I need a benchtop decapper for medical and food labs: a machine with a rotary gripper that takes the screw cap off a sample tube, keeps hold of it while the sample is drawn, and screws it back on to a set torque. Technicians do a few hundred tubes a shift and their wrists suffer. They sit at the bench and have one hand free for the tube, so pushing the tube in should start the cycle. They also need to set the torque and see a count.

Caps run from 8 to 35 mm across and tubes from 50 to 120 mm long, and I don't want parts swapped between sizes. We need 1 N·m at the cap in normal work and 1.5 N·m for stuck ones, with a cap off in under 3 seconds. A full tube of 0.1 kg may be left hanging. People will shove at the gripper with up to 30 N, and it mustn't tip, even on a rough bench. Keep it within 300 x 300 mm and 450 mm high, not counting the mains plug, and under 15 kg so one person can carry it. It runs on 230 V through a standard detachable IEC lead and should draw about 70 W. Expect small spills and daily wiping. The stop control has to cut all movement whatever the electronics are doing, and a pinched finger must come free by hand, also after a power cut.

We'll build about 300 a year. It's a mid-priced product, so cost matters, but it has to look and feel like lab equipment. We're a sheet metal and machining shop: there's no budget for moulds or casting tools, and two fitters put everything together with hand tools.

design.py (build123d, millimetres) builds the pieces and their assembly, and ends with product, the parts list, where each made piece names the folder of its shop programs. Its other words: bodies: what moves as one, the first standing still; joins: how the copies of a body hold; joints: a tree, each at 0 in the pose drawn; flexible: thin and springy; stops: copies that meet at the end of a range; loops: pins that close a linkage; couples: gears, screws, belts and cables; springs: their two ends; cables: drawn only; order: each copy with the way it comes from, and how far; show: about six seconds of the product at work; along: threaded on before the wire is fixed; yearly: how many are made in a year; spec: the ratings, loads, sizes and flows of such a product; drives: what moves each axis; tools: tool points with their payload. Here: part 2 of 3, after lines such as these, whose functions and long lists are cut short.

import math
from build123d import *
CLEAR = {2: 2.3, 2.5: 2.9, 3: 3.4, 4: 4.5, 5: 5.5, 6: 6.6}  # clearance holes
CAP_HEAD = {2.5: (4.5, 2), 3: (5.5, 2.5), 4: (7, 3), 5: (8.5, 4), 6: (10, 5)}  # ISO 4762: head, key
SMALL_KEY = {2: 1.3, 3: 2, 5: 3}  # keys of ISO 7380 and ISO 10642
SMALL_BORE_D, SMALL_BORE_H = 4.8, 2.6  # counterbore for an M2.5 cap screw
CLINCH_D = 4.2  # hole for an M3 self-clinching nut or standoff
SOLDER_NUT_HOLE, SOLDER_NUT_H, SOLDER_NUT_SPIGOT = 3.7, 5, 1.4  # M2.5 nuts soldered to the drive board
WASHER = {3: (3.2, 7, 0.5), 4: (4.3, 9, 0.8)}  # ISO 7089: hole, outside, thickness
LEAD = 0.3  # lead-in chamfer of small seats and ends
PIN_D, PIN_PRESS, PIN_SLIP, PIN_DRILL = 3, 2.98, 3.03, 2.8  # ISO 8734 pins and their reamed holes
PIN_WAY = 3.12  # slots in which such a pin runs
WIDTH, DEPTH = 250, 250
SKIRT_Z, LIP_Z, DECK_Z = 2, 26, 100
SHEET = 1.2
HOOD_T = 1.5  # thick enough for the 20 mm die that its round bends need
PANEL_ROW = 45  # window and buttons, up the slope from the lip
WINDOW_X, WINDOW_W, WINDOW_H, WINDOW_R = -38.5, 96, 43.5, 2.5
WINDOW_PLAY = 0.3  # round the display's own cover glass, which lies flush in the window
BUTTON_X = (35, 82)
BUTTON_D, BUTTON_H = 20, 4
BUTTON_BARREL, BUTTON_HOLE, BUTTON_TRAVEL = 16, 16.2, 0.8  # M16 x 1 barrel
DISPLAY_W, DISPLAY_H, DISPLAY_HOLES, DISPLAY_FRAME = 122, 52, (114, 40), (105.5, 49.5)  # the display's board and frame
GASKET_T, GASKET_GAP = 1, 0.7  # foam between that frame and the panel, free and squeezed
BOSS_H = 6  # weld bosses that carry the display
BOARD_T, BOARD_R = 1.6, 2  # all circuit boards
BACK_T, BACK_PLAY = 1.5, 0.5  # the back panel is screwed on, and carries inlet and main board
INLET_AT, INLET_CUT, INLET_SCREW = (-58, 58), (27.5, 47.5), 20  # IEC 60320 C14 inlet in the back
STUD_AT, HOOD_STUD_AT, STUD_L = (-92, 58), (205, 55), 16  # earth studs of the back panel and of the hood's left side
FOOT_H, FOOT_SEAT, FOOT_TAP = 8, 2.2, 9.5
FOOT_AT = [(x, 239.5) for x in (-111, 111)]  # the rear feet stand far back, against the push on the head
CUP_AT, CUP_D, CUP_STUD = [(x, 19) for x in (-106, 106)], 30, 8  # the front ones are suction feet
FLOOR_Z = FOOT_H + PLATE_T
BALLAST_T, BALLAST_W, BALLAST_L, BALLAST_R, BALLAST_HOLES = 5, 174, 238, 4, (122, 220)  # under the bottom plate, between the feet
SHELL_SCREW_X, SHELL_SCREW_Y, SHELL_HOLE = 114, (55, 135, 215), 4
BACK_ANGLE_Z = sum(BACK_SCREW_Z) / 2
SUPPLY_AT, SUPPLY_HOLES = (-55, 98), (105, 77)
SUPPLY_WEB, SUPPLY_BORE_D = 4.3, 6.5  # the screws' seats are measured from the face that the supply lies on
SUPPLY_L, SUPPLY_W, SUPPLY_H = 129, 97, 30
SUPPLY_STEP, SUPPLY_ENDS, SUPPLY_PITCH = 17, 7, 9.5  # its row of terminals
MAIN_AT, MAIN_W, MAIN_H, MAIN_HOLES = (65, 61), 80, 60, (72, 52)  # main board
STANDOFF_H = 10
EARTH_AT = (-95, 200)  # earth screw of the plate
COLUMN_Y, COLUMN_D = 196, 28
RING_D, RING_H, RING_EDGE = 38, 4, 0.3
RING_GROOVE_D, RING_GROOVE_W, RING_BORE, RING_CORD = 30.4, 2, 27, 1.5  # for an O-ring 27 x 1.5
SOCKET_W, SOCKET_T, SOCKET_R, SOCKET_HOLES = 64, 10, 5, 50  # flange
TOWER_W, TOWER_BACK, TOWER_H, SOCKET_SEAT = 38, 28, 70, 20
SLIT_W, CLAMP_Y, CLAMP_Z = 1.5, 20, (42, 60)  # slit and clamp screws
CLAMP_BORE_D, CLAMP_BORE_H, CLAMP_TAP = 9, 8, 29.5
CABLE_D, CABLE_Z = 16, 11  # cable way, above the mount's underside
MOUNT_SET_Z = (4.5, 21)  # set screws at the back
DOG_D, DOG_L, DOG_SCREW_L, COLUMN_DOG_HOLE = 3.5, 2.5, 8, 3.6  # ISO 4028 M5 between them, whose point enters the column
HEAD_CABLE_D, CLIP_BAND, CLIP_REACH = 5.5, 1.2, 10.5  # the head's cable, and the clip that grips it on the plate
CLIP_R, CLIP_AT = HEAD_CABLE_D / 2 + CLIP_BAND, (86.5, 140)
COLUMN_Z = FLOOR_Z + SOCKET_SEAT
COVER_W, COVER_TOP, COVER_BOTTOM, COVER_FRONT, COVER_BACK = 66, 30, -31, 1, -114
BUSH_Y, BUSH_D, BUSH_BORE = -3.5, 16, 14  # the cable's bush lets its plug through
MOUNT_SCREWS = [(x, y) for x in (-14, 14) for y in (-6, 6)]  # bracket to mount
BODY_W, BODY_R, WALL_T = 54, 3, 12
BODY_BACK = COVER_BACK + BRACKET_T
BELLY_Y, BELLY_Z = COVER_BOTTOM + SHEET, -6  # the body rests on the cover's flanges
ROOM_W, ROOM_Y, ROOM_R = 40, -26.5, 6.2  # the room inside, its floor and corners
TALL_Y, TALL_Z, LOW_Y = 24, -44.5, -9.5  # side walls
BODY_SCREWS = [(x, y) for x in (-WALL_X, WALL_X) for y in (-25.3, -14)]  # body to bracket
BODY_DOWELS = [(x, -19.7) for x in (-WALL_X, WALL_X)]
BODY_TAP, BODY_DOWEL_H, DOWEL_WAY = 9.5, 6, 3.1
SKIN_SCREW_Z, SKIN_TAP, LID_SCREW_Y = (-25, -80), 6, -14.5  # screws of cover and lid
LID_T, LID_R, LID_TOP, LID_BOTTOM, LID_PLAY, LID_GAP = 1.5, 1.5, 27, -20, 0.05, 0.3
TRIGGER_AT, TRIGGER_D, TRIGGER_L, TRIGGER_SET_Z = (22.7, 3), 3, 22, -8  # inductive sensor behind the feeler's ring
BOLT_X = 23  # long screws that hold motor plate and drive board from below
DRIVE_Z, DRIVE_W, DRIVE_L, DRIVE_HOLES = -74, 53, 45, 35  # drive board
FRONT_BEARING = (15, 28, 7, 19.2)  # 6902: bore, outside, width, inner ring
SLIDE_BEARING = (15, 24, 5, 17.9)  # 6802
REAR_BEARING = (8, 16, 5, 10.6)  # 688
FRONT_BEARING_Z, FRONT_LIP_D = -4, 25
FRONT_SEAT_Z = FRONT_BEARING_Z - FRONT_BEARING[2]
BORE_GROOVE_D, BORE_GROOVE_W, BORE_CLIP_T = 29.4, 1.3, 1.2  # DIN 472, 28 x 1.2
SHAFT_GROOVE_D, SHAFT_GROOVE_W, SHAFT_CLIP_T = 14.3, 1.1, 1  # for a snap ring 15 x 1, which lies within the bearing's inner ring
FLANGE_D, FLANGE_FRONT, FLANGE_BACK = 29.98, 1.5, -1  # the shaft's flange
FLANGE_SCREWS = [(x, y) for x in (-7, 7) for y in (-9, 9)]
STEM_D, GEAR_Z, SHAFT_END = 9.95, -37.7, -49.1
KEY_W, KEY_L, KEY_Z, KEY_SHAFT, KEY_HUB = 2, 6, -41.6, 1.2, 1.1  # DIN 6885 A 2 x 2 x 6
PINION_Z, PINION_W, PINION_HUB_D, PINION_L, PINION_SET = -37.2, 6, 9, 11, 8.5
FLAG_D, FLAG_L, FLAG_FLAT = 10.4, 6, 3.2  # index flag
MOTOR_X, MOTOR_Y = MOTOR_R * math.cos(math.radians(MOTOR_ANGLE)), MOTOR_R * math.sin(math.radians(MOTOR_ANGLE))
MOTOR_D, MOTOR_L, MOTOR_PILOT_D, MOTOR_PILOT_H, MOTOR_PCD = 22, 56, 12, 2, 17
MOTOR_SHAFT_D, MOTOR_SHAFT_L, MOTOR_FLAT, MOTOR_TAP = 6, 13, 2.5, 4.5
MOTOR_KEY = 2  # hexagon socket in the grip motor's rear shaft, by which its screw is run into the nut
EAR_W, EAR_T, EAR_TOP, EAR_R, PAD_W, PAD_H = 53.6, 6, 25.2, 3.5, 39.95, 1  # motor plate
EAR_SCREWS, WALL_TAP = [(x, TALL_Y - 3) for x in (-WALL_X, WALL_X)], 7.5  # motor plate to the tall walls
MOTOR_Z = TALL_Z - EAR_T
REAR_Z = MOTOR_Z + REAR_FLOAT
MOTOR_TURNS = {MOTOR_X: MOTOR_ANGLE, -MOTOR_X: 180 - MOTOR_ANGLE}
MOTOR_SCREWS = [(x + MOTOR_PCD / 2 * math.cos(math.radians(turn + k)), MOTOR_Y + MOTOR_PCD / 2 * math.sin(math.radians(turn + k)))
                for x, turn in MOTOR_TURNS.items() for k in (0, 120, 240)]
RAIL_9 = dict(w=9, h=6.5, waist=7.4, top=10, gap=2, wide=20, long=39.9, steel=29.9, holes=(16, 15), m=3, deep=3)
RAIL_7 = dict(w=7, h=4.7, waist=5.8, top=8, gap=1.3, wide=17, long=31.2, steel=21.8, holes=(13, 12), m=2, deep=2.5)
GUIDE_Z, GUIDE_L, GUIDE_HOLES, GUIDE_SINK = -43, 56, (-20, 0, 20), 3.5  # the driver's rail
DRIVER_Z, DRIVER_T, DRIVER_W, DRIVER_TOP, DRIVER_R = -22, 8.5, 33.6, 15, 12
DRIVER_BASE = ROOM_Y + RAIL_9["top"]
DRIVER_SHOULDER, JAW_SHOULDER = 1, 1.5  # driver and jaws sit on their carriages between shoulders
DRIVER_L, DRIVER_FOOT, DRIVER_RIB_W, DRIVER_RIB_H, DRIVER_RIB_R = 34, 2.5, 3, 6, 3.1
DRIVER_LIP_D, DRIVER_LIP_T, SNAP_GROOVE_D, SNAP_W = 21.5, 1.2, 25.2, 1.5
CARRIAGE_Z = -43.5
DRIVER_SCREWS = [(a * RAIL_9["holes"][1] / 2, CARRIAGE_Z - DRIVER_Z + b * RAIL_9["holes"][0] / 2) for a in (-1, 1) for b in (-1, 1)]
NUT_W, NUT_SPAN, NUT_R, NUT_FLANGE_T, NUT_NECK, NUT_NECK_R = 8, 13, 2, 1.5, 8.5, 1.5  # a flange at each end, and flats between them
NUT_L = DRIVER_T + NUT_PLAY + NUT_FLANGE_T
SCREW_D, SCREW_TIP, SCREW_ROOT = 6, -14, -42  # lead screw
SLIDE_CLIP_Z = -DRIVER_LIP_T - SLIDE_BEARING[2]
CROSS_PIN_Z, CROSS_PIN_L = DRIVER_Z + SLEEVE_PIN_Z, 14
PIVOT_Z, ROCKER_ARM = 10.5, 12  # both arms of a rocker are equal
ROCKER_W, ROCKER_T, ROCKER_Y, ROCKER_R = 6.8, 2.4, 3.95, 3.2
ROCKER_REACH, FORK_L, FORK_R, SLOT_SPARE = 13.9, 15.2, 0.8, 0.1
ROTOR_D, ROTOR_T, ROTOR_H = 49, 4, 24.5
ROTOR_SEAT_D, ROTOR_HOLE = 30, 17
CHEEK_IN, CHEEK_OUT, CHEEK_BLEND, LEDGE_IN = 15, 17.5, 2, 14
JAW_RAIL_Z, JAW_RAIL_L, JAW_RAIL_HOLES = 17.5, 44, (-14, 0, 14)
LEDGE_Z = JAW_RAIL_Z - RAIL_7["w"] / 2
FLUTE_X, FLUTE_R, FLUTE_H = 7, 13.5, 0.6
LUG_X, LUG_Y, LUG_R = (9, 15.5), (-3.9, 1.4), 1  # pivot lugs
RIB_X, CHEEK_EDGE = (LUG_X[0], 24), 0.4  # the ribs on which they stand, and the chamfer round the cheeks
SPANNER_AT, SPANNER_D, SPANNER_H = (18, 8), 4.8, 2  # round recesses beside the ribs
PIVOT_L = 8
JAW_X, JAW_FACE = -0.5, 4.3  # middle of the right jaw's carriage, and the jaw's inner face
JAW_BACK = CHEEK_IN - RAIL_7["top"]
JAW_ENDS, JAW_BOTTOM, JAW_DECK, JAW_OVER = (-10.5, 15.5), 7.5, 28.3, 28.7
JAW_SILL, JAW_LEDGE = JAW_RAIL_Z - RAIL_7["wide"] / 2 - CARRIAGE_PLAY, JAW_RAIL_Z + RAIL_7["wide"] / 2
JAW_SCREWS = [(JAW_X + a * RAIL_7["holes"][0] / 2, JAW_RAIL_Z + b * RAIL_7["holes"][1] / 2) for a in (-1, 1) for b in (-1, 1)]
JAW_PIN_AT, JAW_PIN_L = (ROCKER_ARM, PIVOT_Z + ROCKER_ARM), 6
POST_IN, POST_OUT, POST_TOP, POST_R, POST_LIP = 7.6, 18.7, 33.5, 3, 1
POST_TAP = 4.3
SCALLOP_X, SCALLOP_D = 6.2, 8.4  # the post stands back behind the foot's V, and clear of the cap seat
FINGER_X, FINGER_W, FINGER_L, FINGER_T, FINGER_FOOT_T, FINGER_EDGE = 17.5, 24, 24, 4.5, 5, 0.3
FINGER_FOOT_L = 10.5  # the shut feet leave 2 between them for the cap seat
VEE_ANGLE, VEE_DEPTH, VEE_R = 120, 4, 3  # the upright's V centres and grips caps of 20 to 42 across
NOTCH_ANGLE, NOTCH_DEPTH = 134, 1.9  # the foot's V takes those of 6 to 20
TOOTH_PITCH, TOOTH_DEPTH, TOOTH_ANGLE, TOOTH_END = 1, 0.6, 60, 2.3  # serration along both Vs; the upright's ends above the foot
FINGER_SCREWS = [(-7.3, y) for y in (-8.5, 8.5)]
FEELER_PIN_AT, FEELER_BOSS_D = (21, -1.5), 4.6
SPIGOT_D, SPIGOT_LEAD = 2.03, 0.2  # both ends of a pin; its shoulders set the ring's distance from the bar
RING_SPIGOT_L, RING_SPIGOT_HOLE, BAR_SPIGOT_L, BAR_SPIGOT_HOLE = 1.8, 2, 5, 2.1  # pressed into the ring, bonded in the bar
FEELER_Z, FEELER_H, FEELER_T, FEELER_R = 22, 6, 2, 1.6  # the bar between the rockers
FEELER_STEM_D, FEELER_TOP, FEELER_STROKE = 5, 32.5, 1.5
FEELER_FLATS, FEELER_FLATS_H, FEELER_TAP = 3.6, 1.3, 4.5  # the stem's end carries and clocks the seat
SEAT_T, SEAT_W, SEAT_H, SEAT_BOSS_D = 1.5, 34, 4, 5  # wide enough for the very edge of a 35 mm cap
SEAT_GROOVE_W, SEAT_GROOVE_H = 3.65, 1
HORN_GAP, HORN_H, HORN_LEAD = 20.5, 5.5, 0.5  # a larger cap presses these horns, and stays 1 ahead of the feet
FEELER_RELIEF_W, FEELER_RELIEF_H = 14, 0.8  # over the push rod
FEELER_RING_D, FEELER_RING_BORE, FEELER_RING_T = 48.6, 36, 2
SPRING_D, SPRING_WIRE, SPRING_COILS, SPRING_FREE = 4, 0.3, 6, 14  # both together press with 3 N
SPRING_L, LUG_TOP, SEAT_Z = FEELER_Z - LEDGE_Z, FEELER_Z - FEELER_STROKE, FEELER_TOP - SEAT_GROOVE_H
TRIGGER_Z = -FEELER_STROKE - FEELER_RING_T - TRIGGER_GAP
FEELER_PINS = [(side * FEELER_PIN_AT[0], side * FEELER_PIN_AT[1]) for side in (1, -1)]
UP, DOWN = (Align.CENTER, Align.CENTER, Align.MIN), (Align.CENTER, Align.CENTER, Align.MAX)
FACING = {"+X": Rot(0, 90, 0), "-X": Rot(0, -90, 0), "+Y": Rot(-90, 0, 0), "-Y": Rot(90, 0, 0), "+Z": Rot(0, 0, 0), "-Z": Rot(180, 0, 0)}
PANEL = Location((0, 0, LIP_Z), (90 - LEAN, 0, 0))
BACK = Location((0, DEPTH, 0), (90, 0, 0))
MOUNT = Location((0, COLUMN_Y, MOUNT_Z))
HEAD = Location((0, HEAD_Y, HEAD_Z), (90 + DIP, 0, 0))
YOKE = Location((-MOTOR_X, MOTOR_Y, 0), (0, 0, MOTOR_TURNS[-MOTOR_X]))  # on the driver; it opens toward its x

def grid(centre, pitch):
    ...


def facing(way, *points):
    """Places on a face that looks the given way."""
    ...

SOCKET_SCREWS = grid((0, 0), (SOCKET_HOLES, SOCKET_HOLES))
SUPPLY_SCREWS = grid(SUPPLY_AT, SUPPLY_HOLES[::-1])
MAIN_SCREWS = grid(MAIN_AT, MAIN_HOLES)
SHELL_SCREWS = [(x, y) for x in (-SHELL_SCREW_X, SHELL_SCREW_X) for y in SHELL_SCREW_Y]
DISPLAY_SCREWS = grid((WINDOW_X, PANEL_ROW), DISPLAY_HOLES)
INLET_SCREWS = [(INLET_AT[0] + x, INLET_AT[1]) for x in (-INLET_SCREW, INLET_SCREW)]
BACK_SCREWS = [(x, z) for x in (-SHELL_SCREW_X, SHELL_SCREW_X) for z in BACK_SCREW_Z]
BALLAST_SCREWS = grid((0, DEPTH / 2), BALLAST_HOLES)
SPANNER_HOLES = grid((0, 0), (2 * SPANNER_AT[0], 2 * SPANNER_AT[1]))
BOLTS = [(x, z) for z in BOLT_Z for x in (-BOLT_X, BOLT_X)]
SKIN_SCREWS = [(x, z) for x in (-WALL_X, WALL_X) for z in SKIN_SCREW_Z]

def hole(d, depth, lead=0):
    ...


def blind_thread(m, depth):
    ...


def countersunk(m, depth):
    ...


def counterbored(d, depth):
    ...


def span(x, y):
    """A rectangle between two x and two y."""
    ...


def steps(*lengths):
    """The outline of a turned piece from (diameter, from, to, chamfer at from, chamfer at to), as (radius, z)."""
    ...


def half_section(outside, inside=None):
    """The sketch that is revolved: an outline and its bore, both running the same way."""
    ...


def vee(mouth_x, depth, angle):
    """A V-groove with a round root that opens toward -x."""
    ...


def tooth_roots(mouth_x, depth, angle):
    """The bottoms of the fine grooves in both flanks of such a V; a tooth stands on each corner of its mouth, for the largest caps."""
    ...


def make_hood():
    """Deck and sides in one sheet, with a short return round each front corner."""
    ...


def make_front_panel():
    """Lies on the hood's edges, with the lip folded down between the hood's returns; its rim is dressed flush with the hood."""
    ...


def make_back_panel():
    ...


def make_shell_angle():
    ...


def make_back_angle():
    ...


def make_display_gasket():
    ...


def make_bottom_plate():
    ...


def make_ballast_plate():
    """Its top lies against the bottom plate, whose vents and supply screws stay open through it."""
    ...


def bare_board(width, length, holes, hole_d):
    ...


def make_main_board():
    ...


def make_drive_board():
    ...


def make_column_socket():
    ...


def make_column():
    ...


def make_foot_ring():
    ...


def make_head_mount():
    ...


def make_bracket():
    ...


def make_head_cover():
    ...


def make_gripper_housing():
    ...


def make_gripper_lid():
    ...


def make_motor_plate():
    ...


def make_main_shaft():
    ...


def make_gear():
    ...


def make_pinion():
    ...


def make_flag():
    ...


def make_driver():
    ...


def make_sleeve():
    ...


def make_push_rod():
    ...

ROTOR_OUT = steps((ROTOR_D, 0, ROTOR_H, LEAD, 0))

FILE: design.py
ROTOR_IN = steps((ROTOR_SEAT_D, 0, FLANGE_FRONT, -LEAD, 0), (ROTOR_HOLE, FLANGE_FRONT, ROTOR_H, 0, 0))


def beside_cheeks():
    """What is cut away outside the rotor's cheeks, with their flutes and the blend at their roots."""
    with BuildPart() as waste:
        with BuildSketch(Plane.XY.offset(ROTOR_T)):
            Rectangle(2 * ROTOR_D, 2 * ROTOR_D)
            Rectangle(2 * ROTOR_D, 2 * CHEEK_OUT, mode=Mode.SUBTRACT)
            with GridLocations(2 * FLUTE_X, 2 * (CHEEK_OUT + FLUTE_R - FLUTE_H), 2, 2):
                Circle(FLUTE_R)
        extrude(amount=ROTOR_H)
        fillet(waste.edges().group_by(Axis.Z)[0], CHEEK_BLEND)
    return waste.part


def make_rotor():
    """A disc with two fluted cheeks that carry the jaws' rails, and two ribs, each with a rocker's lug and a guide of the feeler."""
    with BuildPart() as rotor:
        revolve(half_section(ROTOR_OUT, ROTOR_IN), Axis.Z)
        add(beside_cheeks(), mode=Mode.SUBTRACT)
        with Locations((0, 0, ROTOR_T)):
            Box(2 * ROTOR_D, 2 * LEDGE_IN, ROTOR_H, align=UP, mode=Mode.SUBTRACT)
        with Locations((0, 0, LEDGE_Z)):
            Box(ROTOR_D, 2 * CHEEK_IN, ROTOR_H, align=UP, mode=Mode.SUBTRACT)
        chamfer(rotor.edges().group_by(Axis.Z)[-1], CHEEK_EDGE)
        for ends, top in ((RIB_X, LEDGE_Z), (LUG_X, LUG_TOP)):
            with BuildSketch(Plane.XY.offset(ROTOR_T)):
                with Locations(*[(side * sum(ends) / 2, side * sum(LUG_Y) / 2) for side in (-1, 1)]):
                    RectangleRounded(ends[1] - ends[0], LUG_Y[1] - LUG_Y[0], LUG_R)
            extrude(amount=top - ROTOR_T)
        with Locations(*[(x, y, LEDGE_Z) for x, y in FEELER_PINS]):
            hole(PIN_WAY, LEDGE_Z)
        with Locations(*[(x, y, ROTOR_T) for x, y in SPANNER_HOLES]):
            hole(SPANNER_D, SPANNER_H)
        with Locations(*[(x, y, ROTOR_T) for x, y in FLANGE_SCREWS]):
            hole(CLEAR[2.5], ROTOR_T)
        for way, y in (("-Y", -CHEEK_OUT), ("+Y", CHEEK_OUT)):
            with Locations(*facing(way, *[(x, y, JAW_RAIL_Z) for x in JAW_RAIL_HOLES])):
                countersunk(2, CHEEK_OUT - CHEEK_IN)
        with Locations(*facing("-Y", *[(x, -CHEEK_OUT, PIVOT_Z) for x in (-ROCKER_ARM, ROCKER_ARM)])):
            hole(CLEAR[3], CHEEK_OUT - LEDGE_IN)  # the pivots are pressed in through the lower cheek
            hole(PIN_PRESS, CHEEK_OUT - LUG_Y[0])
    return rotor.part


def make_rocker():
    with BuildPart() as rocker:
        with BuildSketch() as outline:
            with Locations((-ROCKER_REACH / 2, 0)):
                SlotCenterToCenter(ROCKER_REACH, ROCKER_W)
            span((-ROCKER_W / 2, ROCKER_W / 2), (0, FORK_L))
            fillet(outline.vertices().sort_by_distance((-ROCKER_W / 2, ROCKER_W / 2))[0], ROCKER_R)
            with Locations((-(ROCKER_ARM + ROCKER_REACH) / 2, 0)):
                SlotCenterToCenter(ROCKER_REACH - ROCKER_ARM + 2 * SLOT_SPARE, PIN_WAY, mode=Mode.SUBTRACT)
            with Locations((0, FORK_L)):
                SlotCenterToCenter(2 * (FORK_L - ROCKER_ARM + SLOT_SPARE), PIN_WAY, rotation=90, mode=Mode.SUBTRACT)
            fillet(outline.vertices().group_by(Axis.Y)[-1], FORK_R)
            Circle(PIN_SLIP / 2, mode=Mode.SUBTRACT)
        extrude(amount=ROCKER_T)
    return rocker.part


def make_jaw():
    """A plate on the carriage, and a post that reaches across the other jaw's plate."""
    with BuildPart() as jaw:
        with BuildSketch(Plane.XZ.offset(-JAW_FACE)):
            span(JAW_ENDS, (JAW_BOTTOM, JAW_LEDGE))
        extrude(amount=JAW_FACE - JAW_BACK)
        with BuildSketch(Plane.XZ.offset(-JAW_BACK)):
            span(JAW_ENDS, (JAW_BOTTOM, JAW_SILL))
        extrude(amount=-JAW_SHOULDER)
        with BuildSketch(Plane.XZ.offset(-JAW_FACE)) as near:
            span((JAW_ENDS[0], POST_OUT), (JAW_LEDGE, JAW_DECK))
            span((POST_IN, POST_OUT), (JAW_DECK, POST_TOP))
            fillet(near.vertices().sort_by_distance((POST_IN, JAW_DECK))[0], POST_R)
        extrude(amount=JAW_FACE - FINGER_W / 2)
        with BuildSketch(Plane.XZ):
            span((POST_IN, POST_OUT), (JAW_OVER, POST_TOP))
            span((FINGER_X, POST_OUT), (POST_TOP, POST_TOP + POST_LIP))
        extrude(amount=FINGER_W / 2, both=True)
        with Locations((SCALLOP_X, 0, POST_TOP)):
            hole(SCALLOP_D, POST_TOP - JAW_OVER)
        with Locations(*facing("-Y", *[(x, JAW_FACE, z) for x, z in JAW_SCREWS])):
            countersunk(2, JAW_BACK - JAW_FACE)
        with Locations(*facing("-Y", (JAW_PIN_AT[0], JAW_FACE, JAW_PIN_AT[1]))):
            hole(PIN_PRESS, JAW_BACK - JAW_FACE)
        far, near = [(FINGER_X + x, y, POST_TOP) for x, y in FINGER_SCREWS]
        with Locations(far):
            hole(2.5, POST_TOP - JAW_OVER)
        with Locations(near):
            blind_thread(2.5, POST_TAP)
    return jaw.part


FOOT_VEE, UPRIGHT_VEE = (-FINGER_FOOT_L, NOTCH_DEPTH, NOTCH_ANGLE), (-FINGER_T, VEE_DEPTH, VEE_ANGLE)
FOOT_ROOTS, UPRIGHT_ROOTS = tooth_roots(*FOOT_VEE), tooth_roots(*UPRIGHT_VEE)


def make_finger():
    """An L with a serrated V in its foot and in its upright; its back lies on x = 0, against the jaw's lip."""
    deep = 1.6 * TOOTH_DEPTH
    half = deep * math.tan(math.radians(TOOTH_ANGLE / 2))
    with BuildPart() as finger:
        with BuildSketch():
            span((-FINGER_FOOT_L, 0), (-FINGER_W / 2, FINGER_W / 2))
            add(vee(*FOOT_VEE), mode=Mode.SUBTRACT)
        extrude(amount=FINGER_FOOT_T)
        with BuildSketch(Plane.XY.offset(FINGER_FOOT_T)):
            span((-FINGER_T, 0), (-FINGER_W / 2, FINGER_W / 2))
            add(vee(*UPRIGHT_VEE), mode=Mode.SUBTRACT)
        extrude(amount=FINGER_L - FINGER_FOOT_T)
        chamfer(finger.edges().group_by(Axis.Z)[-1], FINGER_EDGE)
        for roots, start, end in ((FOOT_ROOTS, 0, FINGER_FOOT_T), (UPRIGHT_ROOTS, FINGER_FOOT_T + TOOTH_END, FINGER_L)):
            with BuildSketch(Plane.XY.offset(start)):
                with Locations(*roots):
                    Polygon((0, 0), (-deep, half), (-deep, -half), align=None)
            extrude(amount=end - start, mode=Mode.SUBTRACT)
        with Locations(*facing("-X", *[(x, y, FINGER_FOOT_T + TOOTH_END) for x, y in UPRIGHT_ROOTS])):
            Cone(0, half, deep, align=UP, mode=Mode.SUBTRACT)  # where the cutter stops
        with Locations(*[(x, y, FINGER_FOOT_T) for x, y in FINGER_SCREWS]):
            counterbored(CLEAR[2.5], FINGER_FOOT_T)
    return finger.part


def make_cap_feeler():
    """A bar between the rockers, and a stem for the cap seat."""
    x, y = FEELER_PIN_AT
    with BuildPart() as feeler:
        with BuildSketch(Plane.XY.offset(FEELER_Z)) as plan:
            Rectangle(2 * math.hypot(x, y), FEELER_T, rotation=math.degrees(math.atan2(y, x)))
            Circle(FEELER_STEM_D / 2)
            with Locations(*FEELER_PINS):
                Circle(FEELER_BOSS_D / 2)
            fillet([v for v in plan.vertices() if abs(v.X) < x], FEELER_R)
        extrude(amount=FEELER_H)
        with BuildSketch(Plane.XY.offset(FEELER_Z)):
            Circle(FEELER_STEM_D / 2)
        extrude(amount=FEELER_TOP - FEELER_Z)
        with BuildSketch(Plane.XY.offset(FEELER_TOP)):
            Circle(FEELER_STEM_D)
            Rectangle(2 * FEELER_STEM_D, FEELER_FLATS, mode=Mode.SUBTRACT)
        extrude(amount=-FEELER_FLATS_H, mode=Mode.SUBTRACT)
        with Locations((0, 0, FEELER_TOP)):
            blind_thread(2, FEELER_TAP)
        with Locations((0, 0, FEELER_Z)):
            Box(FEELER_RELIEF_W, FEELER_RELIEF_W, FEELER_RELIEF_H, align=UP, mode=Mode.SUBTRACT)
        with Locations(*facing("-Z", *[(x, y, FEELER_Z) for x, y in FEELER_PINS])):
            hole(BAR_SPIGOT_HOLE, FEELER_H, SPIGOT_LEAD)
    return feeler.part


def make_cap_seat():
    """A blade between the fingers' feet for small caps, with a horn at each end for large ones."""
    with BuildPart() as seat:
        with BuildSketch() as plan:
            Rectangle(SEAT_T, SEAT_W)
            Circle(SEAT_BOSS_D / 2)
            fillet(plan.vertices().filter_by_position(Axis.Y, -SEAT_BOSS_D, SEAT_BOSS_D), FEELER_R)
        extrude(amount=SEAT_H)
        with BuildSketch(Plane.YZ) as horns:
            span((-SEAT_W / 2, -HORN_GAP / 2), (SEAT_H, SEAT_H + HORN_H))
            span((HORN_GAP / 2, SEAT_W / 2), (SEAT_H, SEAT_H + HORN_H))
            chamfer(horns.vertices().group_by(Axis.Y)[-1].sort_by(Axis.X)[1:3], HORN_LEAD)
        extrude(amount=SEAT_T / 2, both=True)
        Box(2 * SEAT_BOSS_D, SEAT_GROOVE_W, SEAT_GROOVE_H, align=UP, mode=Mode.SUBTRACT)
        with Locations((0, 0, SEAT_H)):
            countersunk(2, SEAT_H)
    return seat.part


FEELER_PIN_OUT = steps((SPIGOT_D, -RING_SPIGOT_L, 0, SPIGOT_LEAD, 0), (PIN_D, 0, FEELER_Z, 0, 0), (SPIGOT_D, FEELER_Z, FEELER_Z + BAR_SPIGOT_L, 0, SPIGOT_LEAD))


def make_feeler_pin():
    with BuildPart() as pin:
        revolve(half_section(FEELER_PIN_OUT), Axis.Z)
    return pin.part


def make_feeler_ring():
    with BuildPart() as ring:
        add(make_ring(FEELER_RING_BORE, FEELER_RING_D, FEELER_RING_T))
        with Locations(*[(x, y, FEELER_RING_T) for x, y in FEELER_PINS]):
            hole(RING_SPIGOT_HOLE, FEELER_RING_T, SPIGOT_LEAD)
    return ring.part


def make_feeler_spring():
    return make_ring(SPRING_D - 2 * SPRING_WIRE, SPRING_D, SPRING_L)


# ---- Standard parts and bought units
def hexagon(across_flats):
    return RegularPolygon(across_flats / 2, 6, major_radius=False)


def key_socket(z, across_flats, depth):
    with BuildSketch(Plane.XY.offset(z)) as section:
        hexagon(across_flats)
    with BuildPart() as socket:
        extrude(section.sketch, amount=-depth)
    return socket.part


def make_cap_screw(m, length):
    head, key = CAP_HEAD[m]
    with BuildPart() as screw:
        revolve(half_section(steps((m, -length, 0, 0.12 * m, 0), (head, 0, m, 0, 0.1 * m))), Axis.Z)
        add(key_socket(m, key, 0.55 * m), mode=Mode.SUBTRACT)
    return screw.part


def make_button_screw(length):
    with BuildPart() as screw:
        revolve(half_section(steps((3, -length, 0, 0.36, 0)) + [(2.85, 0), (2.85, 0.25), (2.2, 1.1), (1.3, 1.65)]), Axis.Z)
        add(key_socket(1.65, SMALL_KEY[3], 1.1), mode=Mode.SUBTRACT)
    return screw.part


def make_sunk_screw(m, length):
    with BuildPart() as screw:
        revolve(half_section(steps((m, -length, -0.62 * m, 0.1 * m, 0)) + [(1.12 * m, 0)]), Axis.Z)
        add(key_socket(0, SMALL_KEY[m], 0.4 * m), mode=Mode.SUBTRACT)
    return screw.part


def make_set_screw(m, length):
    with BuildPart() as screw:
        revolve(half_section(steps((m, -length, 0, 0.12 * m, 0))), Axis.Z)
        add(key_socket(0, m / 2, 0.4 * m), mode=Mode.SUBTRACT)
    return screw.part


def make_dog_screw():
    with BuildPart() as screw:
        revolve(half_section(steps((DOG_D, -DOG_SCREW_L, DOG_L - DOG_SCREW_L, LEAD, 0), (5, DOG_L - DOG_SCREW_L, 0, 0.6, 0))), Axis.Z)
        add(key_socket(0, 2.5, 2), mode=Mode.SUBTRACT)
    return screw.part


def make_ring(inside, outside, height):
    with BuildPart() as ring:
        with BuildSketch():
            Circle(outside / 2)
            Circle(inside / 2, mode=Mode.SUBTRACT)
        extrude(amount=height)
    return ring.part


def make_nut(m, across_flats, height):
    with BuildPart() as nut:
        with BuildSketch():
            hexagon(across_flats)
            Circle(m / 2, mode=Mode.SUBTRACT)
        extrude(amount=height)
    return nut.part


def make_clinch_nut():
    with BuildPart() as nut:
        revolve(half_section(steps((CLINCH_D, -0.9, 0, 0, 0), (6.3, 0, 1.5, 0, 0)), steps((3, -0.9, 1.5, 0, 0))), Axis.Z)
    return nut.part


def make_solder_nut():
    with BuildPart() as nut:
        revolve(half_section(steps((3.5, -SOLDER_NUT_SPIGOT, 0, 0, 0), (5.1, 0, SOLDER_NUT_H, 0, 0)), steps((2.5, -SOLDER_NUT_SPIGOT, SOLDER_NUT_H, 0, 0))), Axis.Z)
    return nut.part


def make_pin(d, length):
    with BuildPart() as pin:
        revolve(half_section(steps((d, 0, length, 0.2, 0.2))), Axis.Z)
    return pin.part


def make_inner_ring(bore, outside, width, between):
    with BuildPart() as ring:
        revolve(half_section(steps((between, 0, width, 0, 0)), steps((bore, 0, width, -LEAD, -LEAD))), Axis.Z)
    return ring.part


def make_outer_ring(bore, outside, width, between):
    with BuildPart() as ring:
        revolve(half_section(steps((outside, 0, width, LEAD, LEAD)), steps((between + 0.2, 0, width, 0, 0))), Axis.Z)
    return ring.part


def make_bore_circlip():
    with BuildPart() as clip:
        with BuildSketch():
            Circle(BORE_GROOVE_D / 2)
            with Locations((0, -0.6)):
                Circle(BORE_GROOVE_D / 2 - 2.3, mode=Mode.SUBTRACT)
            span((-6.7, 6.7), (-BORE_GROOVE_D / 2, -9.9))
            Circle(BORE_GROOVE_D / 2, mode=Mode.INTERSECT)
            with Locations((0, -BORE_GROOVE_D / 2)):
                Rectangle(5.4, BORE_GROOVE_D, mode=Mode.SUBTRACT)
            with Locations((-4.7, -11.6), (4.7, -11.6)):
                Circle(1, mode=Mode.SUBTRACT)
        extrude(amount=BORE_CLIP_T)
    return clip.part


def split_ring(inside, outside, thickness, gap):
    with BuildPart() as ring:
        with BuildSketch():
            Circle(outside / 2)
            Circle(inside / 2, mode=Mode.SUBTRACT)
            Rectangle(gap, outside, align=(Align.CENTER, Align.MIN), mode=Mode.SUBTRACT)
        extrude(amount=thickness)
    return ring.part


def make_shaft_circlip():
    return split_ring(SHAFT_GROOVE_D, SHAFT_GROOVE_D + 2 * SNAP_W, SHAFT_CLIP_T, 3)


def make_snap_ring():
    return split_ring(SNAP_GROOVE_D - 2 * SNAP_W, SNAP_GROOVE_D, BORE_CLIP_T, 6)


def make_key():
    with BuildPart() as key:
        with BuildSketch():
            SlotOverall(KEY_L, KEY_W, rotation=90)
        extrude(amount=KEY_W)
    return key.part


def make_o_ring():
    with BuildPart() as ring:
        Torus((RING_BORE + RING_CORD) / 2, RING_CORD / 2)
    return ring.part


def rail_bar(size, length, play):
    w, n, h = size["w"] / 2 + play, size["waist"] / 2 + play, size["h"]
    side = [(w, -play), (w, 0.45 * h), (n, 0.58 * h), (n, 0.68 * h), (w, 0.8 * h), (w, 0.95 * h + play), (w - 0.05 * h, h + play)]
    with BuildPart() as bar:
        with BuildSketch(Plane.YZ):
            Polygon(*side, *[(-y, z) for y, z in side[::-1]], align=None)
        extrude(amount=length / 2, both=True)
    return bar.part


def make_driver_rail():
    with BuildPart() as rail:
        add(rail_bar(RAIL_9, GUIDE_L, 0))
        with Locations(*[(x, 0, RAIL_9["h"]) for x in GUIDE_HOLES]):
            hole(3.5, RAIL_9["h"])
            hole(6, GUIDE_SINK)
    return rail.part


def make_jaw_rail():
    with BuildPart() as rail:
        add(rail_bar(RAIL_7, JAW_RAIL_L, 0))
        with Locations(*[(x, 0, RAIL_7["h"]) for x in JAW_RAIL_HOLES]):
            hole(2, RAIL_7["h"])
    return rail.part


def make_carriage(size):
    height = size["top"] - size["gap"]
    with BuildPart() as carriage:
        with Locations((0, 0, size["gap"])):
            Box(size["steel"], size["wide"], height, align=UP)
            Box(size["long"], 0.97 * size["wide"], 0.95 * height, align=UP)  # end caps and seals
        add(rail_bar(size, size["long"], 0.15), mode=Mode.SUBTRACT)
        with Locations(*[(x, y, size["top"]) for x, y in grid((0, 0), size["holes"])]):
            hole(size["m"], size["deep"] + 0.5)
    return carriage.part


MOTOR_HOLES = [(MOTOR_PCD / 2 * math.cos(math.radians(k)), MOTOR_PCD / 2 * math.sin(math.radians(k))) for k in (0, 120, 240)]


def make_motor(shaft_d):
    """Gearbox, motor and encoder in one case; the face lies on z = 0."""
    with BuildPart() as motor:
        revolve(half_section(steps((MOTOR_D, -MOTOR_L, -48, 0.5, 0.2), (MOTOR_D, -48, -20, 0.2, 0.2), (MOTOR_D, -20, 0, 0.2, LEAD),
                                   (MOTOR_PILOT_D, 0, MOTOR_PILOT_H, 0, LEAD))), Axis.Z)
        with Locations((0, 0, MOTOR_PILOT_H)):
            hole(shaft_d + 0.1, 10)
        with Locations(*MOTOR_HOLES):
            hole(2.5, MOTOR_TAP)
    return motor.part


def make_grip_motor():
    with BuildPart() as motor:
        add(make_motor(SCREW_D))
        add(key_socket(3 - MOTOR_L, MOTOR_KEY, 3), mode=Mode.SUBTRACT)  # in the rear end of its shaft
    return motor.part


def make_motor_shaft():
    with BuildPart() as shaft:
        revolve(half_section(steps((MOTOR_SHAFT_D, -7.9, MOTOR_SHAFT_L, 0, LEAD))), Axis.Z)
        with BuildSketch(Plane.XY.offset(MOTOR_PILOT_H + 0.5)):
            span((-MOTOR_SHAFT_D, MOTOR_SHAFT_D), (MOTOR_FLAT, MOTOR_SHAFT_D))
        extrude(amount=MOTOR_SHAFT_L, mode=Mode.SUBTRACT)
    return shaft.part


def make_lead_screw():
    with BuildPart() as screw:
        revolve(half_section(steps((SCREW_D, -7.9, SCREW_TIP - MOTOR_Z, 0, 0.6))), Axis.Z)
    return screw.part


def make_lead_nut():
    with BuildPart() as nut:
        with BuildSketch():
            RectangleRounded(NUT_W, NUT_SPAN, NUT_R)
        extrude(amount=-NUT_L)
        with BuildSketch(Plane.XY.offset(-NUT_FLANGE_T)):
            Circle(NUT_SPAN)
            RectangleRounded(NUT_W, NUT_NECK, NUT_NECK_R, mode=Mode.SUBTRACT)
        extrude(amount=2 * NUT_FLANGE_T - NUT_L, mode=Mode.SUBTRACT)
        with Locations(Location(), *facing("-Z", (0, 0, -NUT_L))):
            hole(SCREW_D, NUT_L, LEAD)
    return nut.part


def make_trigger():
    with BuildPart() as sensor:
        revolve(half_section(steps((TRIGGER_D, -TRIGGER_L, 0, LEAD, 0.2))), Axis.Z)
    return sensor.part


def make_foot():
    with BuildPart() as foot:
        Cone(6.25, 7.5, FOOT_H, align=DOWN)
        fillet(foot.edges().group_by(Axis.Z)[0], 0.9)
        hole(3.3, FOOT_H)
        with Locations((0, 0, -FOOT_SEAT)):
            hole(6.8, FOOT_H)
        with Locations((0, 0, 1 - FOOT_SEAT)):
            hole(8.4, 1)  # for its moulded-in washer
    return foot.part


def make_foot_washer():
    with BuildPart() as washer:
        with Locations((0, 0, -FOOT_SEAT)):
            add(make_ring(3.3, 8.4, 1))
    return washer.part


def make_cup_stud():
    with BuildPart() as stud:
        revolve(half_section(steps((10, -1.5, 0, 0, 0), (4, 0, CUP_STUD, 0, 0.5))), Axis.Z)
    return stud.part


def make_suction_foot():
    """As it sits on the bench under the console's weight."""
    with BuildPart() as cup:
        revolve(half_section([(8, 0), (8, 3 - FOOT_H), (CUP_D / 2, 0.6 - FOOT_H), (CUP_D / 2, -FOOT_H), (7, -FOOT_H), (5, 1 - FOOT_H)]), Axis.Z)
        add(make_cup_stud(), mode=Mode.SUBTRACT)
    return cup.part


def make_weld_boss():
    with BuildPart() as boss:
        Cylinder(3, BOSS_H, align=UP)
        with Locations((0, 0, BOSS_H)):
            hole(3, BOSS_H - 1)
    return boss.part


def make_weld_stud():
    with BuildPart() as stud:
        revolve(half_section(steps((5.5, 0, 1, 0, 0.25), (3.5, 1, 2, 0, 0), (4, 2, STUD_L, 0, 0.4))), Axis.Z)
    return stud.part


def make_ring_terminal():
    with BuildPart() as terminal:
        with BuildSketch():
            Circle(4)
            span((0, 7), (-1.4, 1.4))
            Circle(2.15, mode=Mode.SUBTRACT)
        extrude(amount=0.75)
        with BuildSketch(Plane.YZ.offset(7)):
            with Locations((0, 1.65)):
                Circle(2.15)
                Circle(1.1, mode=Mode.SUBTRACT)
        extrude(amount=10)
    return terminal.part


def make_lock_washer():
    with BuildPart() as washer:
        with BuildSketch():
            Circle(4)
            Circle(WASHER[4][0] / 2, mode=Mode.SUBTRACT)
            with PolarLocations(4, 11):
                Rectangle(1.8, 0.5, mode=Mode.SUBTRACT)
        extrude(amount=WASHER[4][2])
    return washer.part

def make_cable_bush():
    """Its three barbed ribs are drawn as they are squeezed in the bore."""
    ribs = [corner for z in (-5.8, -4, -2.2) for corner in ((BUSH_D / 2 - 0.4, z), (BUSH_D / 2 + 0.02, z + 1), (BUSH_D / 2 + 0.02, z + 1.5), (BUSH_D / 2 - 0.4, z + 1.5))]
    with BuildPart() as bush:
        revolve(half_section(ribs + [(BUSH_D / 2 - 0.4, 0)] + steps((BUSH_D + 2, 0, 1, 0, LEAD)), steps((BUSH_BORE, -5.8, 1, -LEAD, -0.6))), Axis.Z)
    return bush.part


def make_cable_clip():
    """A 5 mm clip, sprung open round the cable."""
    with BuildPart() as clip:
        with BuildSketch(Plane.XZ):
            with Locations((-CLIP_REACH, CLIP_R)):
                Circle(CLIP_R)
            span((-CLIP_REACH, 5), (0, 2 * CLIP_BAND))
            with Locations((-CLIP_REACH, CLIP_R)):
                Circle(HEAD_CABLE_D / 2, mode=Mode.SUBTRACT)
        extrude(amount=5, both=True)
        with Locations((0, 0, 2 * CLIP_BAND)):
            hole(4.4, 2 * CLIP_BAND)
    return clip.part


SUPPLY_EDGE = SUPPLY_L / 2 - SUPPLY_STEP
SUPPLY_ROW = 3 - SUPPLY_W / 2 + SUPPLY_ENDS * SUPPLY_PITCH / 2
SUPPLY_TERMINALS = [(SUPPLY_EDGE + SUPPLY_STEP / 2, SUPPLY_ROW + (k + 0.5 - SUPPLY_ENDS / 2) * SUPPLY_PITCH, SUPPLY_H - 13) for k in range(SUPPLY_ENDS)]


def make_supply():
    with BuildPart() as supply:
        with Locations((-SUPPLY_STEP / 2, 0, 0)):
            Box(SUPPLY_L - SUPPLY_STEP, SUPPLY_W, SUPPLY_H, align=UP)
        Box(SUPPLY_L, SUPPLY_W, 3, align=UP)
        with Locations((SUPPLY_EDGE + SUPPLY_STEP / 2 - 1, SUPPLY_ROW, 0)):
            Box(SUPPLY_STEP - 2, SUPPLY_ENDS * SUPPLY_PITCH + 1.5, SUPPLY_H - 13, align=UP)
            with GridLocations(1, SUPPLY_PITCH, 1, SUPPLY_ENDS + 1):
                Box(SUPPLY_STEP - 2, 1.5, SUPPLY_H - 5, align=UP)
        with Locations(*SUPPLY_TERMINALS):
            Cylinder(3.3, 2.5, align=UP)
        with Locations((-SUPPLY_STEP / 2, 0, SUPPLY_H)):
            with GridLocations(8, 8, 12, 10):
                hole(5, 1)
        with Locations(*facing("-Z", *[(x, y, 0) for x, y in grid((0, 0), SUPPLY_HOLES)])):
            hole(3, 2)
    return supply.part


def make_terminal_cover():
    row = SUPPLY_ENDS * SUPPLY_PITCH + 1.5
    with BuildPart() as cover:
        with BuildSketch(Plane.XZ.offset(-SUPPLY_ROW)):
            span((SUPPLY_EDGE + 0.3, SUPPLY_L / 2), (SUPPLY_H - 1.7, SUPPLY_H - 0.5))
            span((SUPPLY_L / 2 - 1.2, SUPPLY_L / 2), (SUPPLY_H - 7.5, SUPPLY_H - 0.5))
        extrude(amount=row / 2, both=True)
    return cover.part


INLET_T, INLET_BEHIND, INLET_PINS_Y, INLET_SWITCH_Y = 3, 24, -13.5, 14
INLET_PINS = [(-7, INLET_PINS_Y - 2), (7, INLET_PINS_Y - 2), (0, INLET_PINS_Y + 2)]
SWITCH_TABS = grid((0, INLET_SWITCH_Y), (8, 7))


def make_inlet():
    with BuildPart() as inlet:
        with BuildSketch():
            RectangleRounded(31, 51.5, 2)
            SlotOverall(50, 10)
        extrude(amount=INLET_T)
        with BuildSketch():
            RectangleRounded(INLET_CUT[0] - 0.4, INLET_CUT[1] - 0.4, 2.3)
        extrude(amount=-INLET_BEHIND)
        with BuildSketch(Plane.XY.offset(INLET_T)):
            with Locations((0, INLET_PINS_Y)):
                Polygon((-12.3, -8.3), (12.3, -8.3), (12.3, 3.3), (7.3, 8.3), (-7.3, 8.3), (-12.3, 3.3), align=None)
        extrude(amount=-16.5, mode=Mode.SUBTRACT)
        with Locations(*[(x, y, INLET_T - 17) for x, y in INLET_PINS]):
            Box(2, 4, 15.5, align=UP)
        with Locations(*[(x, y, -INLET_BEHIND) for x, y in INLET_PINS + SWITCH_TABS]):
            Box(0.8, 4.8, 8, align=DOWN)
        with Locations((0, INLET_SWITCH_Y, INLET_T)):
            Box(19.2, 13, 9, align=DOWN, mode=Mode.SUBTRACT)
        with Locations((-INLET_SCREW, 0, INLET_T), (INLET_SCREW, 0, INLET_T)):
            countersunk(3, INLET_T)
        with BuildSketch(Plane.XY.offset(INLET_T)):  # fuse drawer
            Rectangle(24, 8)
            Rectangle(23, 7, mode=Mode.SUBTRACT)
        extrude(amount=-1.5, mode=Mode.SUBTRACT)
    return inlet.part


def make_switch_rocker():
    with BuildPart() as rocker:
        with BuildSketch(Plane.XZ):
            Polygon((-8.8, 3.2), (-8.2, -3), (8.2, -3), (8.8, 3.2), (0, 1.8), align=None)
        extrude(amount=6.3, both=True)
    return rocker.part


BUTTON_DEPTH, BUTTON_TABS = 26, [(-4, 0), (4, 0)]


def make_button_body():
    with BuildPart() as body:
        revolve(half_section(steps((14, -BUTTON_DEPTH, -15, 0, 0), (BUTTON_BARREL, -15, 0, 0.5, 0), (18, 0, 1.2, 0, 0.2))), Axis.Z)
        with Locations((0, 0, 1.2)):
            hole(12.1, 7.2 + BUTTON_TRAVEL)
        with Locations(*[(x, y, -BUTTON_DEPTH) for x, y in BUTTON_TABS]):
            Box(0.5, 2.8, 7, align=DOWN)
    return body.part


def make_button_cap():
    skirt = BUTTON_TRAVEL + 0.1
    with BuildPart() as cap:
        with BuildSketch(Plane.XZ) as section:
            span((0, 6), (-6, BUTTON_H))
            span((0, BUTTON_D / 2), (skirt + 1.2, BUTTON_H))
            span((9.2, BUTTON_D / 2), (skirt, BUTTON_H))
            fillet(section.vertices().sort_by_distance((BUTTON_D, BUTTON_H))[0], 1.2)
        revolve(axis=Axis.Z)
    return cap.part


DISPLAY_SOCKET = (45, 10, -BOARD_T - 6)


def make_display():
    """Its board's front lies on z = 0; frame and bonded cover glass stand on it."""
    with BuildPart() as display:
        with Locations((0, 0, -BOARD_T)):
            add(bare_board(DISPLAY_W, DISPLAY_H, DISPLAY_HOLES, CLEAR[3]))
        Box(*DISPLAY_FRAME, BOSS_H - GASKET_GAP, align=UP)
        with BuildSketch():
            RectangleRounded(WINDOW_W - 2 * WINDOW_PLAY, WINDOW_H - 2 * WINDOW_PLAY, WINDOW_R - WINDOW_PLAY)
        extrude(amount=BOSS_H + SHEET)
        with Locations((*DISPLAY_SOCKET[:2], -BOARD_T)):
            Box(6, 12, 6, align=DOWN)
    return display.part


# ---- Where the pieces stand
FLOOR = Pos(0, 0, FLOOR_Z)
SOCKET = Pos(0, COLUMN_Y, FLOOR_Z)
SUPPLY = FLOOR * Pos(*SUPPLY_AT) * Rot(0, 0, 90)
MAIN = BACK * Pos(*MAIN_AT, STANDOFF_H)
EARTH = FLOOR * Pos(*EARTH_AT)
STUDS = [BACK * Pos(*STUD_AT, BACK_T), Pos(HOOD_T - WIDTH / 2, *HOOD_STUD_AT) * FACING["+X"]]
BACK_SEAT, HOOD_SEAT = [place * Pos(0, 0, 1) for place in STUDS]
INLET = BACK * Pos(*INLET_AT) * Rot(0, 180, 0)
DISPLAY = PANEL * Pos(WINDOW_X, PANEL_ROW, -SHEET - BOSS_H)
BUTTONS = [PANEL * Pos(x, PANEL_ROW) for x in BUTTON_X]
ANGLES = [FLOOR * Pos(side * (WIDTH / 2 - HOOD_T), SHELL_SCREW_Y[1]) * Rot(0, 0, 90 + 90 * side) for side in (-1, 1)]
BACK_ANGLES = [BACK * Pos(side * (WIDTH / 2 - HOOD_T), BACK_ANGLE_Z, BACK_T) * Rot(0, 0, 90 + 90 * side) for side in (-1, 1)]
DRIVE = HEAD * Pos(0, LOW_Y, DRIVE_Z) * FACING["+Y"]
DRIVER = HEAD * Pos(0, 0, DRIVER_Z)
SPIN_MOTOR, GRIP_MOTOR = [HEAD * Pos(x, MOTOR_Y, MOTOR_Z) for x in MOTOR_TURNS]
PINION = HEAD * Pos(MOTOR_X, MOTOR_Y, PINION_Z)
ALONG_Z = FACING["+Y"] * Rot(0, 0, 90)  # a rail that lies on the floor, along the spin axis
SIDES = [HEAD, HEAD * Rot(0, 0, 180)]  # the right jaw, and the left one turned half round
RING_T, WASHER_3, WASHER_4, NUT_4 = 0.75, WASHER[3][2], WASHER[4][2], 3.2
PLATE_RINGS = [EARTH * Location((0, 0, WASHER_4 + k * RING_T), (0, 0, turn)) for k, turn in enumerate((90, 0))]
UPPER_RING = 2 * WASHER_4 + RING_T + NUT_4  # the inlet's earth wire lies lowest, under a nut of its own
STUD_RINGS = [seat * Location((0, 0, z), (0, 0, turn)) for seat, z, turn in (
    (BACK_SEAT, WASHER_4, -90), (BACK_SEAT, UPPER_RING, 90), (BACK_SEAT, UPPER_RING + RING_T, 135), (HOOD_SEAT, WASHER_4, -90))]
TOP_RINGS = [STUD_RINGS[0], *STUD_RINGS[2:]]

if __name__ == "__main__":
    hood, front_panel, back_panel, shell_angle = make_hood(), make_front_panel(), make_back_panel(), make_shell_angle()
    back_angle, bottom_plate, main_board, drive_board = make_back_angle(), make_bottom_plate(), make_main_board(), make_drive_board()
    ballast_plate = make_ballast_plate()
    column_socket, column, foot_ring, head_mount = make_column_socket(), make_column(), make_foot_ring(), make_head_mount()
    bracket, head_cover, gripper_housing, gripper_lid = make_bracket(), make_head_cover(), make_gripper_housing(), make_gripper_lid()
    motor_plate, main_shaft, gear, pinion, flag = make_motor_plate(), make_main_shaft(), make_gear(), make_pinion(), make_flag()
    driver, sleeve, push_rod, cap_seat, feeler_pin = make_driver(), make_sleeve(), make_push_rod(), make_cap_seat(), make_feeler_pin()
    rotor, rocker, jaw, finger = make_rotor(), make_rocker(), make_jaw(), make_finger()
    cap_feeler, feeler_ring, feeler_spring, gasket = make_cap_feeler(), make_feeler_ring(), make_feeler_spring(), make_display_gasket()
    washer_3, washer_4, terminal = make_ring(*WASHER[3]), make_ring(*WASHER[4]), make_ring_terminal()
    clinch_nut, solder_nut, shaft_circlip = make_clinch_nut(), make_solder_nut(), make_shaft_circlip()
    button, button_cap, button_nut = make_button_body(), make_button_cap(), make_nut(BUTTON_BARREL, 18, 3)
    screw_3x6, screw_4x10, button_3x6 = make_cap_screw(3, 6), make_cap_screw(4, 10), make_button_screw(6)
    assembly = Compound(children=[
        FLOOR * bottom_plate,  # Bottom plate-1
        *[Pos(x, y, FOOT_H) * make_foot() for x, y in FOOT_AT],  # Foot
        *[Pos(x, y, FOOT_H) * make_foot_washer() for x, y in FOOT_AT],  # Foot washer
        *[Pos(x, y, FOOT_H - FOOT_SEAT) * FACING["-Z"] * make_cap_screw(3, 10) for x, y in FOOT_AT],  # Foot screw
        *[Pos(x, y, FOOT_H) * make_suction_foot() for x, y in CUP_AT],  # Suction foot
        *[Pos(x, y, FOOT_H) * make_cup_stud() for x, y in CUP_AT],  # Suction foot stud
        Pos(0, 0, FOOT_H) * ballast_plate,  # Ballast plate-1
        *[Pos(x, y, FOOT_H - BALLAST_T) * FACING["-Z"] * make_sunk_screw(5, 14) for x, y in BALLAST_SCREWS],  # Ballast screw
        SUPPLY * make_supply(),  # Power supply-1
        SUPPLY * make_terminal_cover(),  # Terminal cover-1
        *[FLOOR * Pos(x, y, -SUPPLY_WEB) * FACING["-Z"] * screw_3x6 for x, y in SUPPLY_SCREWS],  # Supply screw, thread lock
        *[place * washer_4 for place in (EARTH, BACK_SEAT, HOOD_SEAT)],  # Earth washer
        *[place * Pos(0, 0, RING_T) * make_lock_washer() for place in (PLATE_RINGS[1], *TOP_RINGS)],  # Toothed lock washer
        *[place * terminal for place in PLATE_RINGS],  # Plate ring terminal
        EARTH * Pos(0, 0, 2 * WASHER_4 + 2 * RING_T) * screw_4x10,  # Earth screw-1
        FLOOR * Pos(*CLIP_AT) * Rot(0, 0, 180) * make_cable_clip(),  # Cable clip-1
        FLOOR * Pos(*CLIP_AT, 2 * CLIP_BAND) * screw_4x10,  # Clip screw-1
        SOCKET * column_socket,  # Column socket-1
        *[SOCKET * Pos(x, y, SOCKET_T) * make_cap_screw(6, 20) for x, y in SOCKET_SCREWS],  # Socket screw
        *[SOCKET * Pos(TOWER_W / 2 - CLAMP_BORE_H, CLAMP_Y, z) * FACING["+X"] * make_cap_screw(5, 20) for z in CLAMP_Z],  # Clamp screw
        Pos(0, COLUMN_Y, COLUMN_Z) * column,  # Column-1
        Location() * hood,  # Hood-1
        PANEL * front_panel,  # Front panel-1
        BACK * back_panel,  # Back panel-1
        *[place * shell_angle for place in ANGLES],  # Shell angle
        *[FLOOR * Pos(x, y, SHEET) * clinch_nut for x, y in SHELL_SCREWS],  # Angle nut
        *[Pos(x, y, FOOT_H - WASHER_3) * washer_3 for x, y in SHELL_SCREWS],  # Shell washer
        *[Pos(x, y, FOOT_H - WASHER_3) * FACING["-Z"] * make_cap_screw(3, 20) for x, y in SHELL_SCREWS],  # Shell screw
        *[place * back_angle for place in BACK_ANGLES],  # Back angle
        *[BACK * Pos(x, y, BACK_T + SHEET) * clinch_nut for x, y in BACK_SCREWS],  # Back nut
        *[BACK * Pos(x, y) * FACING["-Z"] * button_3x6 for x, y in BACK_SCREWS],  # Back screw
        *[BACK * Pos(x, y) * make_ring(3, CLINCH_D, STANDOFF_H) for x, y in MAIN_SCREWS],  # Standoff
        MAIN * main_board,  # Main board-1
        *[BACK * Pos(x, y, STANDOFF_H + BOARD_T) * screw_3x6 for x, y in MAIN_SCREWS],  # Board screw
        *[PANEL * Pos(x, y, -SHEET) * FACING["-Z"] * make_weld_boss() for x, y in DISPLAY_SCREWS],  # Weld boss
        DISPLAY * make_display(),  # Display-1
        DISPLAY * Pos(0, 0, BOSS_H - GASKET_GAP) * gasket,  # Display gasket-1
        *[PANEL * Pos(x, y, -SHEET - BOSS_H - BOARD_T) * FACING["-Z"] * screw_3x6 for x, y in DISPLAY_SCREWS],  # Display screw
        BUTTONS[0] * button,  # Start button-1
        BUTTONS[0] * button_cap,  # Start button cap-1
        BUTTONS[0] * Pos(0, 0, -SHEET - 3) * button_nut,  # Start button nut-1
        BUTTONS[1] * button,  # Stop button-1
        BUTTONS[1] * button_cap,  # Stop button cap-1
        BUTTONS[1] * Pos(0, 0, -SHEET - 3) * button_nut,  # Stop button nut-1
        INLET * make_inlet(),  # Mains inlet-1
        INLET * Location((0, INLET_SWITCH_Y, INLET_T - 1), (0, -9, 0)) * make_switch_rocker(),  # Mains switch rocker-1
        *[BACK * Pos(x, y, BACK_T) * clinch_nut for x, y in INLET_SCREWS],  # Inlet nut
        *[INLET * Pos(x, 0, INLET_T) * make_sunk_screw(3, 8) for x in (-INLET_SCREW, INLET_SCREW)],  # Inlet screw
        *[place * make_weld_stud() for place in STUDS],  # Earth stud
        *[place * terminal for place in STUD_RINGS],  # Stud ring terminal
        *[place * Pos(0, 0, RING_T + WASHER_4) * make_nut(4, 7, NUT_4) for place in TOP_RINGS],  # Earth nut
        Pos(0, COLUMN_Y, DECK_Z) * foot_ring,  # Foot ring-1
        Pos(0, COLUMN_Y, DECK_Z + RING_H / 2) * make_o_ring(),  # Foot ring seal-1
        MOUNT * head_mount,  # Head mount-1
        *[MOUNT * Pos(0, COLUMN_D / 2 + 5, z) * FACING["+Y"] * make_set_screw(5, 5) for z in MOUNT_SET_Z],  # Mount set screw
        MOUNT * Pos(0, COLUMN_D / 2 + DOG_SCREW_L - DOG_L, CABLE_Z) * FACING["+Y"] * make_dog_screw(),  # Mount dog screw, thread lock-1
        HEAD * Pos(0, 0, BODY_BACK) * bracket,  # Bracket-1
        HEAD * Pos(0, BUSH_Y, BODY_BACK) * make_cable_bush(),  # Cable bush-1
        *[HEAD * Pos(x, y, BODY_BACK) * make_sunk_screw(5, 14) for x, y in MOUNT_SCREWS],  # Bracket screw
        HEAD * gripper_housing,  # Gripper housing-1
        *[HEAD * Pos(x, y, BODY_BACK + BODY_DOWEL_H) * FACING["-Z"] * make_pin(PIN_D, 10) for x, y in BODY_DOWELS],  # Housing dowel
        *[HEAD * Pos(x, y, COVER_BACK) * FACING["-Z"] * make_cap_screw(4, 14) for x, y in BODY_SCREWS],  # Housing screw
        HEAD * gripper_lid,  # Gripper lid-1
        *[HEAD * Pos(side * (BODY_W / 2 + LID_PLAY + LID_T), LID_SCREW_Y, z) * Rot(0, 90 * side, 0) * button_3x6 for side in (-1, 1) for z in SKIN_SCREW_Z],  # Lid screw
        HEAD * head_cover,  # Head cover-1
        *[HEAD * Pos(x, COVER_BOTTOM, z) * FACING["-Y"] * button_3x6 for x, z in SKIN_SCREWS],  # Cover screw
        HEAD * Pos(*TRIGGER_AT, TRIGGER_Z) * make_trigger(),  # Trigger sensor-1
        HEAD * Pos(TRIGGER_AT[0] + TRIGGER_D / 2 + 3, TRIGGER_AT[1], TRIGGER_SET_Z) * FACING["+X"] * make_set_screw(3, 3),  # Sensor set screw, thread lock-1
        HEAD * Pos(0, 0, FRONT_SEAT_Z) * make_outer_ring(*FRONT_BEARING),  # Front bearing outer ring-1
        HEAD * Pos(0, 0, FRONT_SEAT_Z) * make_inner_ring(*FRONT_BEARING),  # Front bearing inner ring-1
        HEAD * Pos(0, 0, FRONT_BEARING_Z) * make_bore_circlip(),  # Bore circlip-1
        HEAD * Pos(0, 0, TALL_Z) * motor_plate,  # Motor plate-1
        *[HEAD * Pos(x, BELLY_Y + SMALL_BORE_H, z) * FACING["-Y"] * make_cap_screw(2.5, 25) for x, z in BOLTS],  # Long screw
        *[HEAD * Pos(x, y, MOTOR_Z) * FACING["-Z"] * make_cap_screw(3, 12) for x, y in EAR_SCREWS],  # Plate screw, thread lock
        HEAD * Pos(0, 0, REAR_Z) * make_outer_ring(*REAR_BEARING),  # Rear bearing outer ring-1
        HEAD * Pos(0, 0, REAR_Z) * make_inner_ring(*REAR_BEARING),  # Rear bearing inner ring-1
        SPIN_MOTOR * Rot(0, 0, MOTOR_TURNS[MOTOR_X]) * make_motor(MOTOR_SHAFT_D),  # Spin motor-1
        SPIN_MOTOR * make_motor_shaft(),  # Spin motor shaft-1
        GRIP_MOTOR * Rot(0, 0, MOTOR_TURNS[-MOTOR_X]) * make_grip_motor(),  # Grip motor-1
        GRIP_MOTOR * make_lead_screw(),  # Lead screw-1
        *[HEAD * Pos(x, y, TALL_Z + PAD_H - SMALL_BORE_H) * make_cap_screw(2.5, 8) for x, y in MOTOR_SCREWS],  # Motor screw, thread lock
        PINION * pinion,  # Pinion-1
        PINION * Pos(0, MOTOR_FLAT + 2.5, -PINION_SET) * FACING["+Y"] * make_set_screw(2.5, 2.5),  # Pinion set screw, thread lock-1
        DRIVE * drive_board,  # Drive board-1
        *[DRIVE * Pos(x, y, BOARD_T) * solder_nut for x, y in grid((0, 0), (2 * BOLT_X, DRIVE_HOLES))],  # Board nut
        HEAD * main_shaft,  # Main shaft-1
        *[HEAD * Pos(0, 0, z - SHAFT_CLIP_T) * shaft_circlip for z in (FRONT_SEAT_Z, DRIVER_Z + SLIDE_CLIP_Z)],  # Shaft circlip
        HEAD * Pos(0, REAR_BEARING[0] / 2 - KEY_SHAFT, KEY_Z) * FACING["+Y"] * make_key(),  # Key-1
        HEAD * Pos(0, 0, GEAR_Z) * gear,  # Gear-1
        HEAD * Pos(0, 0, REAR_Z) * flag,  # Index flag-1
        HEAD * Pos(0, 0, REAR_Z - FLAG_L) * FACING["-Z"] * make_cap_screw(3, 12),  # Shaft screw, thread lock-1
        HEAD * Pos(0, ROOM_Y, GUIDE_Z) * ALONG_Z * make_driver_rail(),  # Driver rail-1
        HEAD * Pos(0, ROOM_Y, CARRIAGE_Z) * ALONG_Z * make_carriage(RAIL_9),  # Driver carriage-1
        *[HEAD * Pos(0, ROOM_Y + RAIL_9["h"] - GUIDE_SINK, GUIDE_Z + z) * FACING["+Y"] * screw_3x6 for z in GUIDE_HOLES],  # Rail screw, thread lock
        DRIVER * driver,  # Driver-1
        *[DRIVER * Pos(x, DRIVER_BASE + DRIVER_FOOT, z) * FACING["+Y"] * make_button_screw(5) for x, z in DRIVER_SCREWS],  # Driver screw, thread lock
        DRIVER * YOKE * make_lead_nut(),  # Lead nut-1
        DRIVER * Pos(0, 0, SLIDE_CLIP_Z) * make_outer_ring(*SLIDE_BEARING),  # Thrust bearing outer ring-1
        DRIVER * Pos(0, 0, SLIDE_CLIP_Z) * make_inner_ring(*SLIDE_BEARING),  # Thrust bearing inner ring-1
        DRIVER * Pos(0, 0, SLIDE_CLIP_Z - BORE_CLIP_T) * make_snap_ring(),  # Snap ring-1
        DRIVER * sleeve,  # Sleeve-1
        HEAD * Pos(0, -CROSS_PIN_L / 2, CROSS_PIN_Z) * FACING["+Y"] * make_pin(PIN_D, CROSS_PIN_L),  # Cross pin-1
        HEAD * Pos(0, 0, PIVOT_Z) * push_rod,  # Push rod-1
        HEAD * Pos(0, -PIVOT_L / 2, PIVOT_Z) * FACING["+Y"] * make_pin(PIN_D, PIVOT_L),  # Rod pin-1
        HEAD * rotor,  # Rotor-1
        *[HEAD * Pos(x, y, ROTOR_T) * make_cap_screw(2.5, 5) for x, y in FLANGE_SCREWS],  # Rotor screw, thread lock
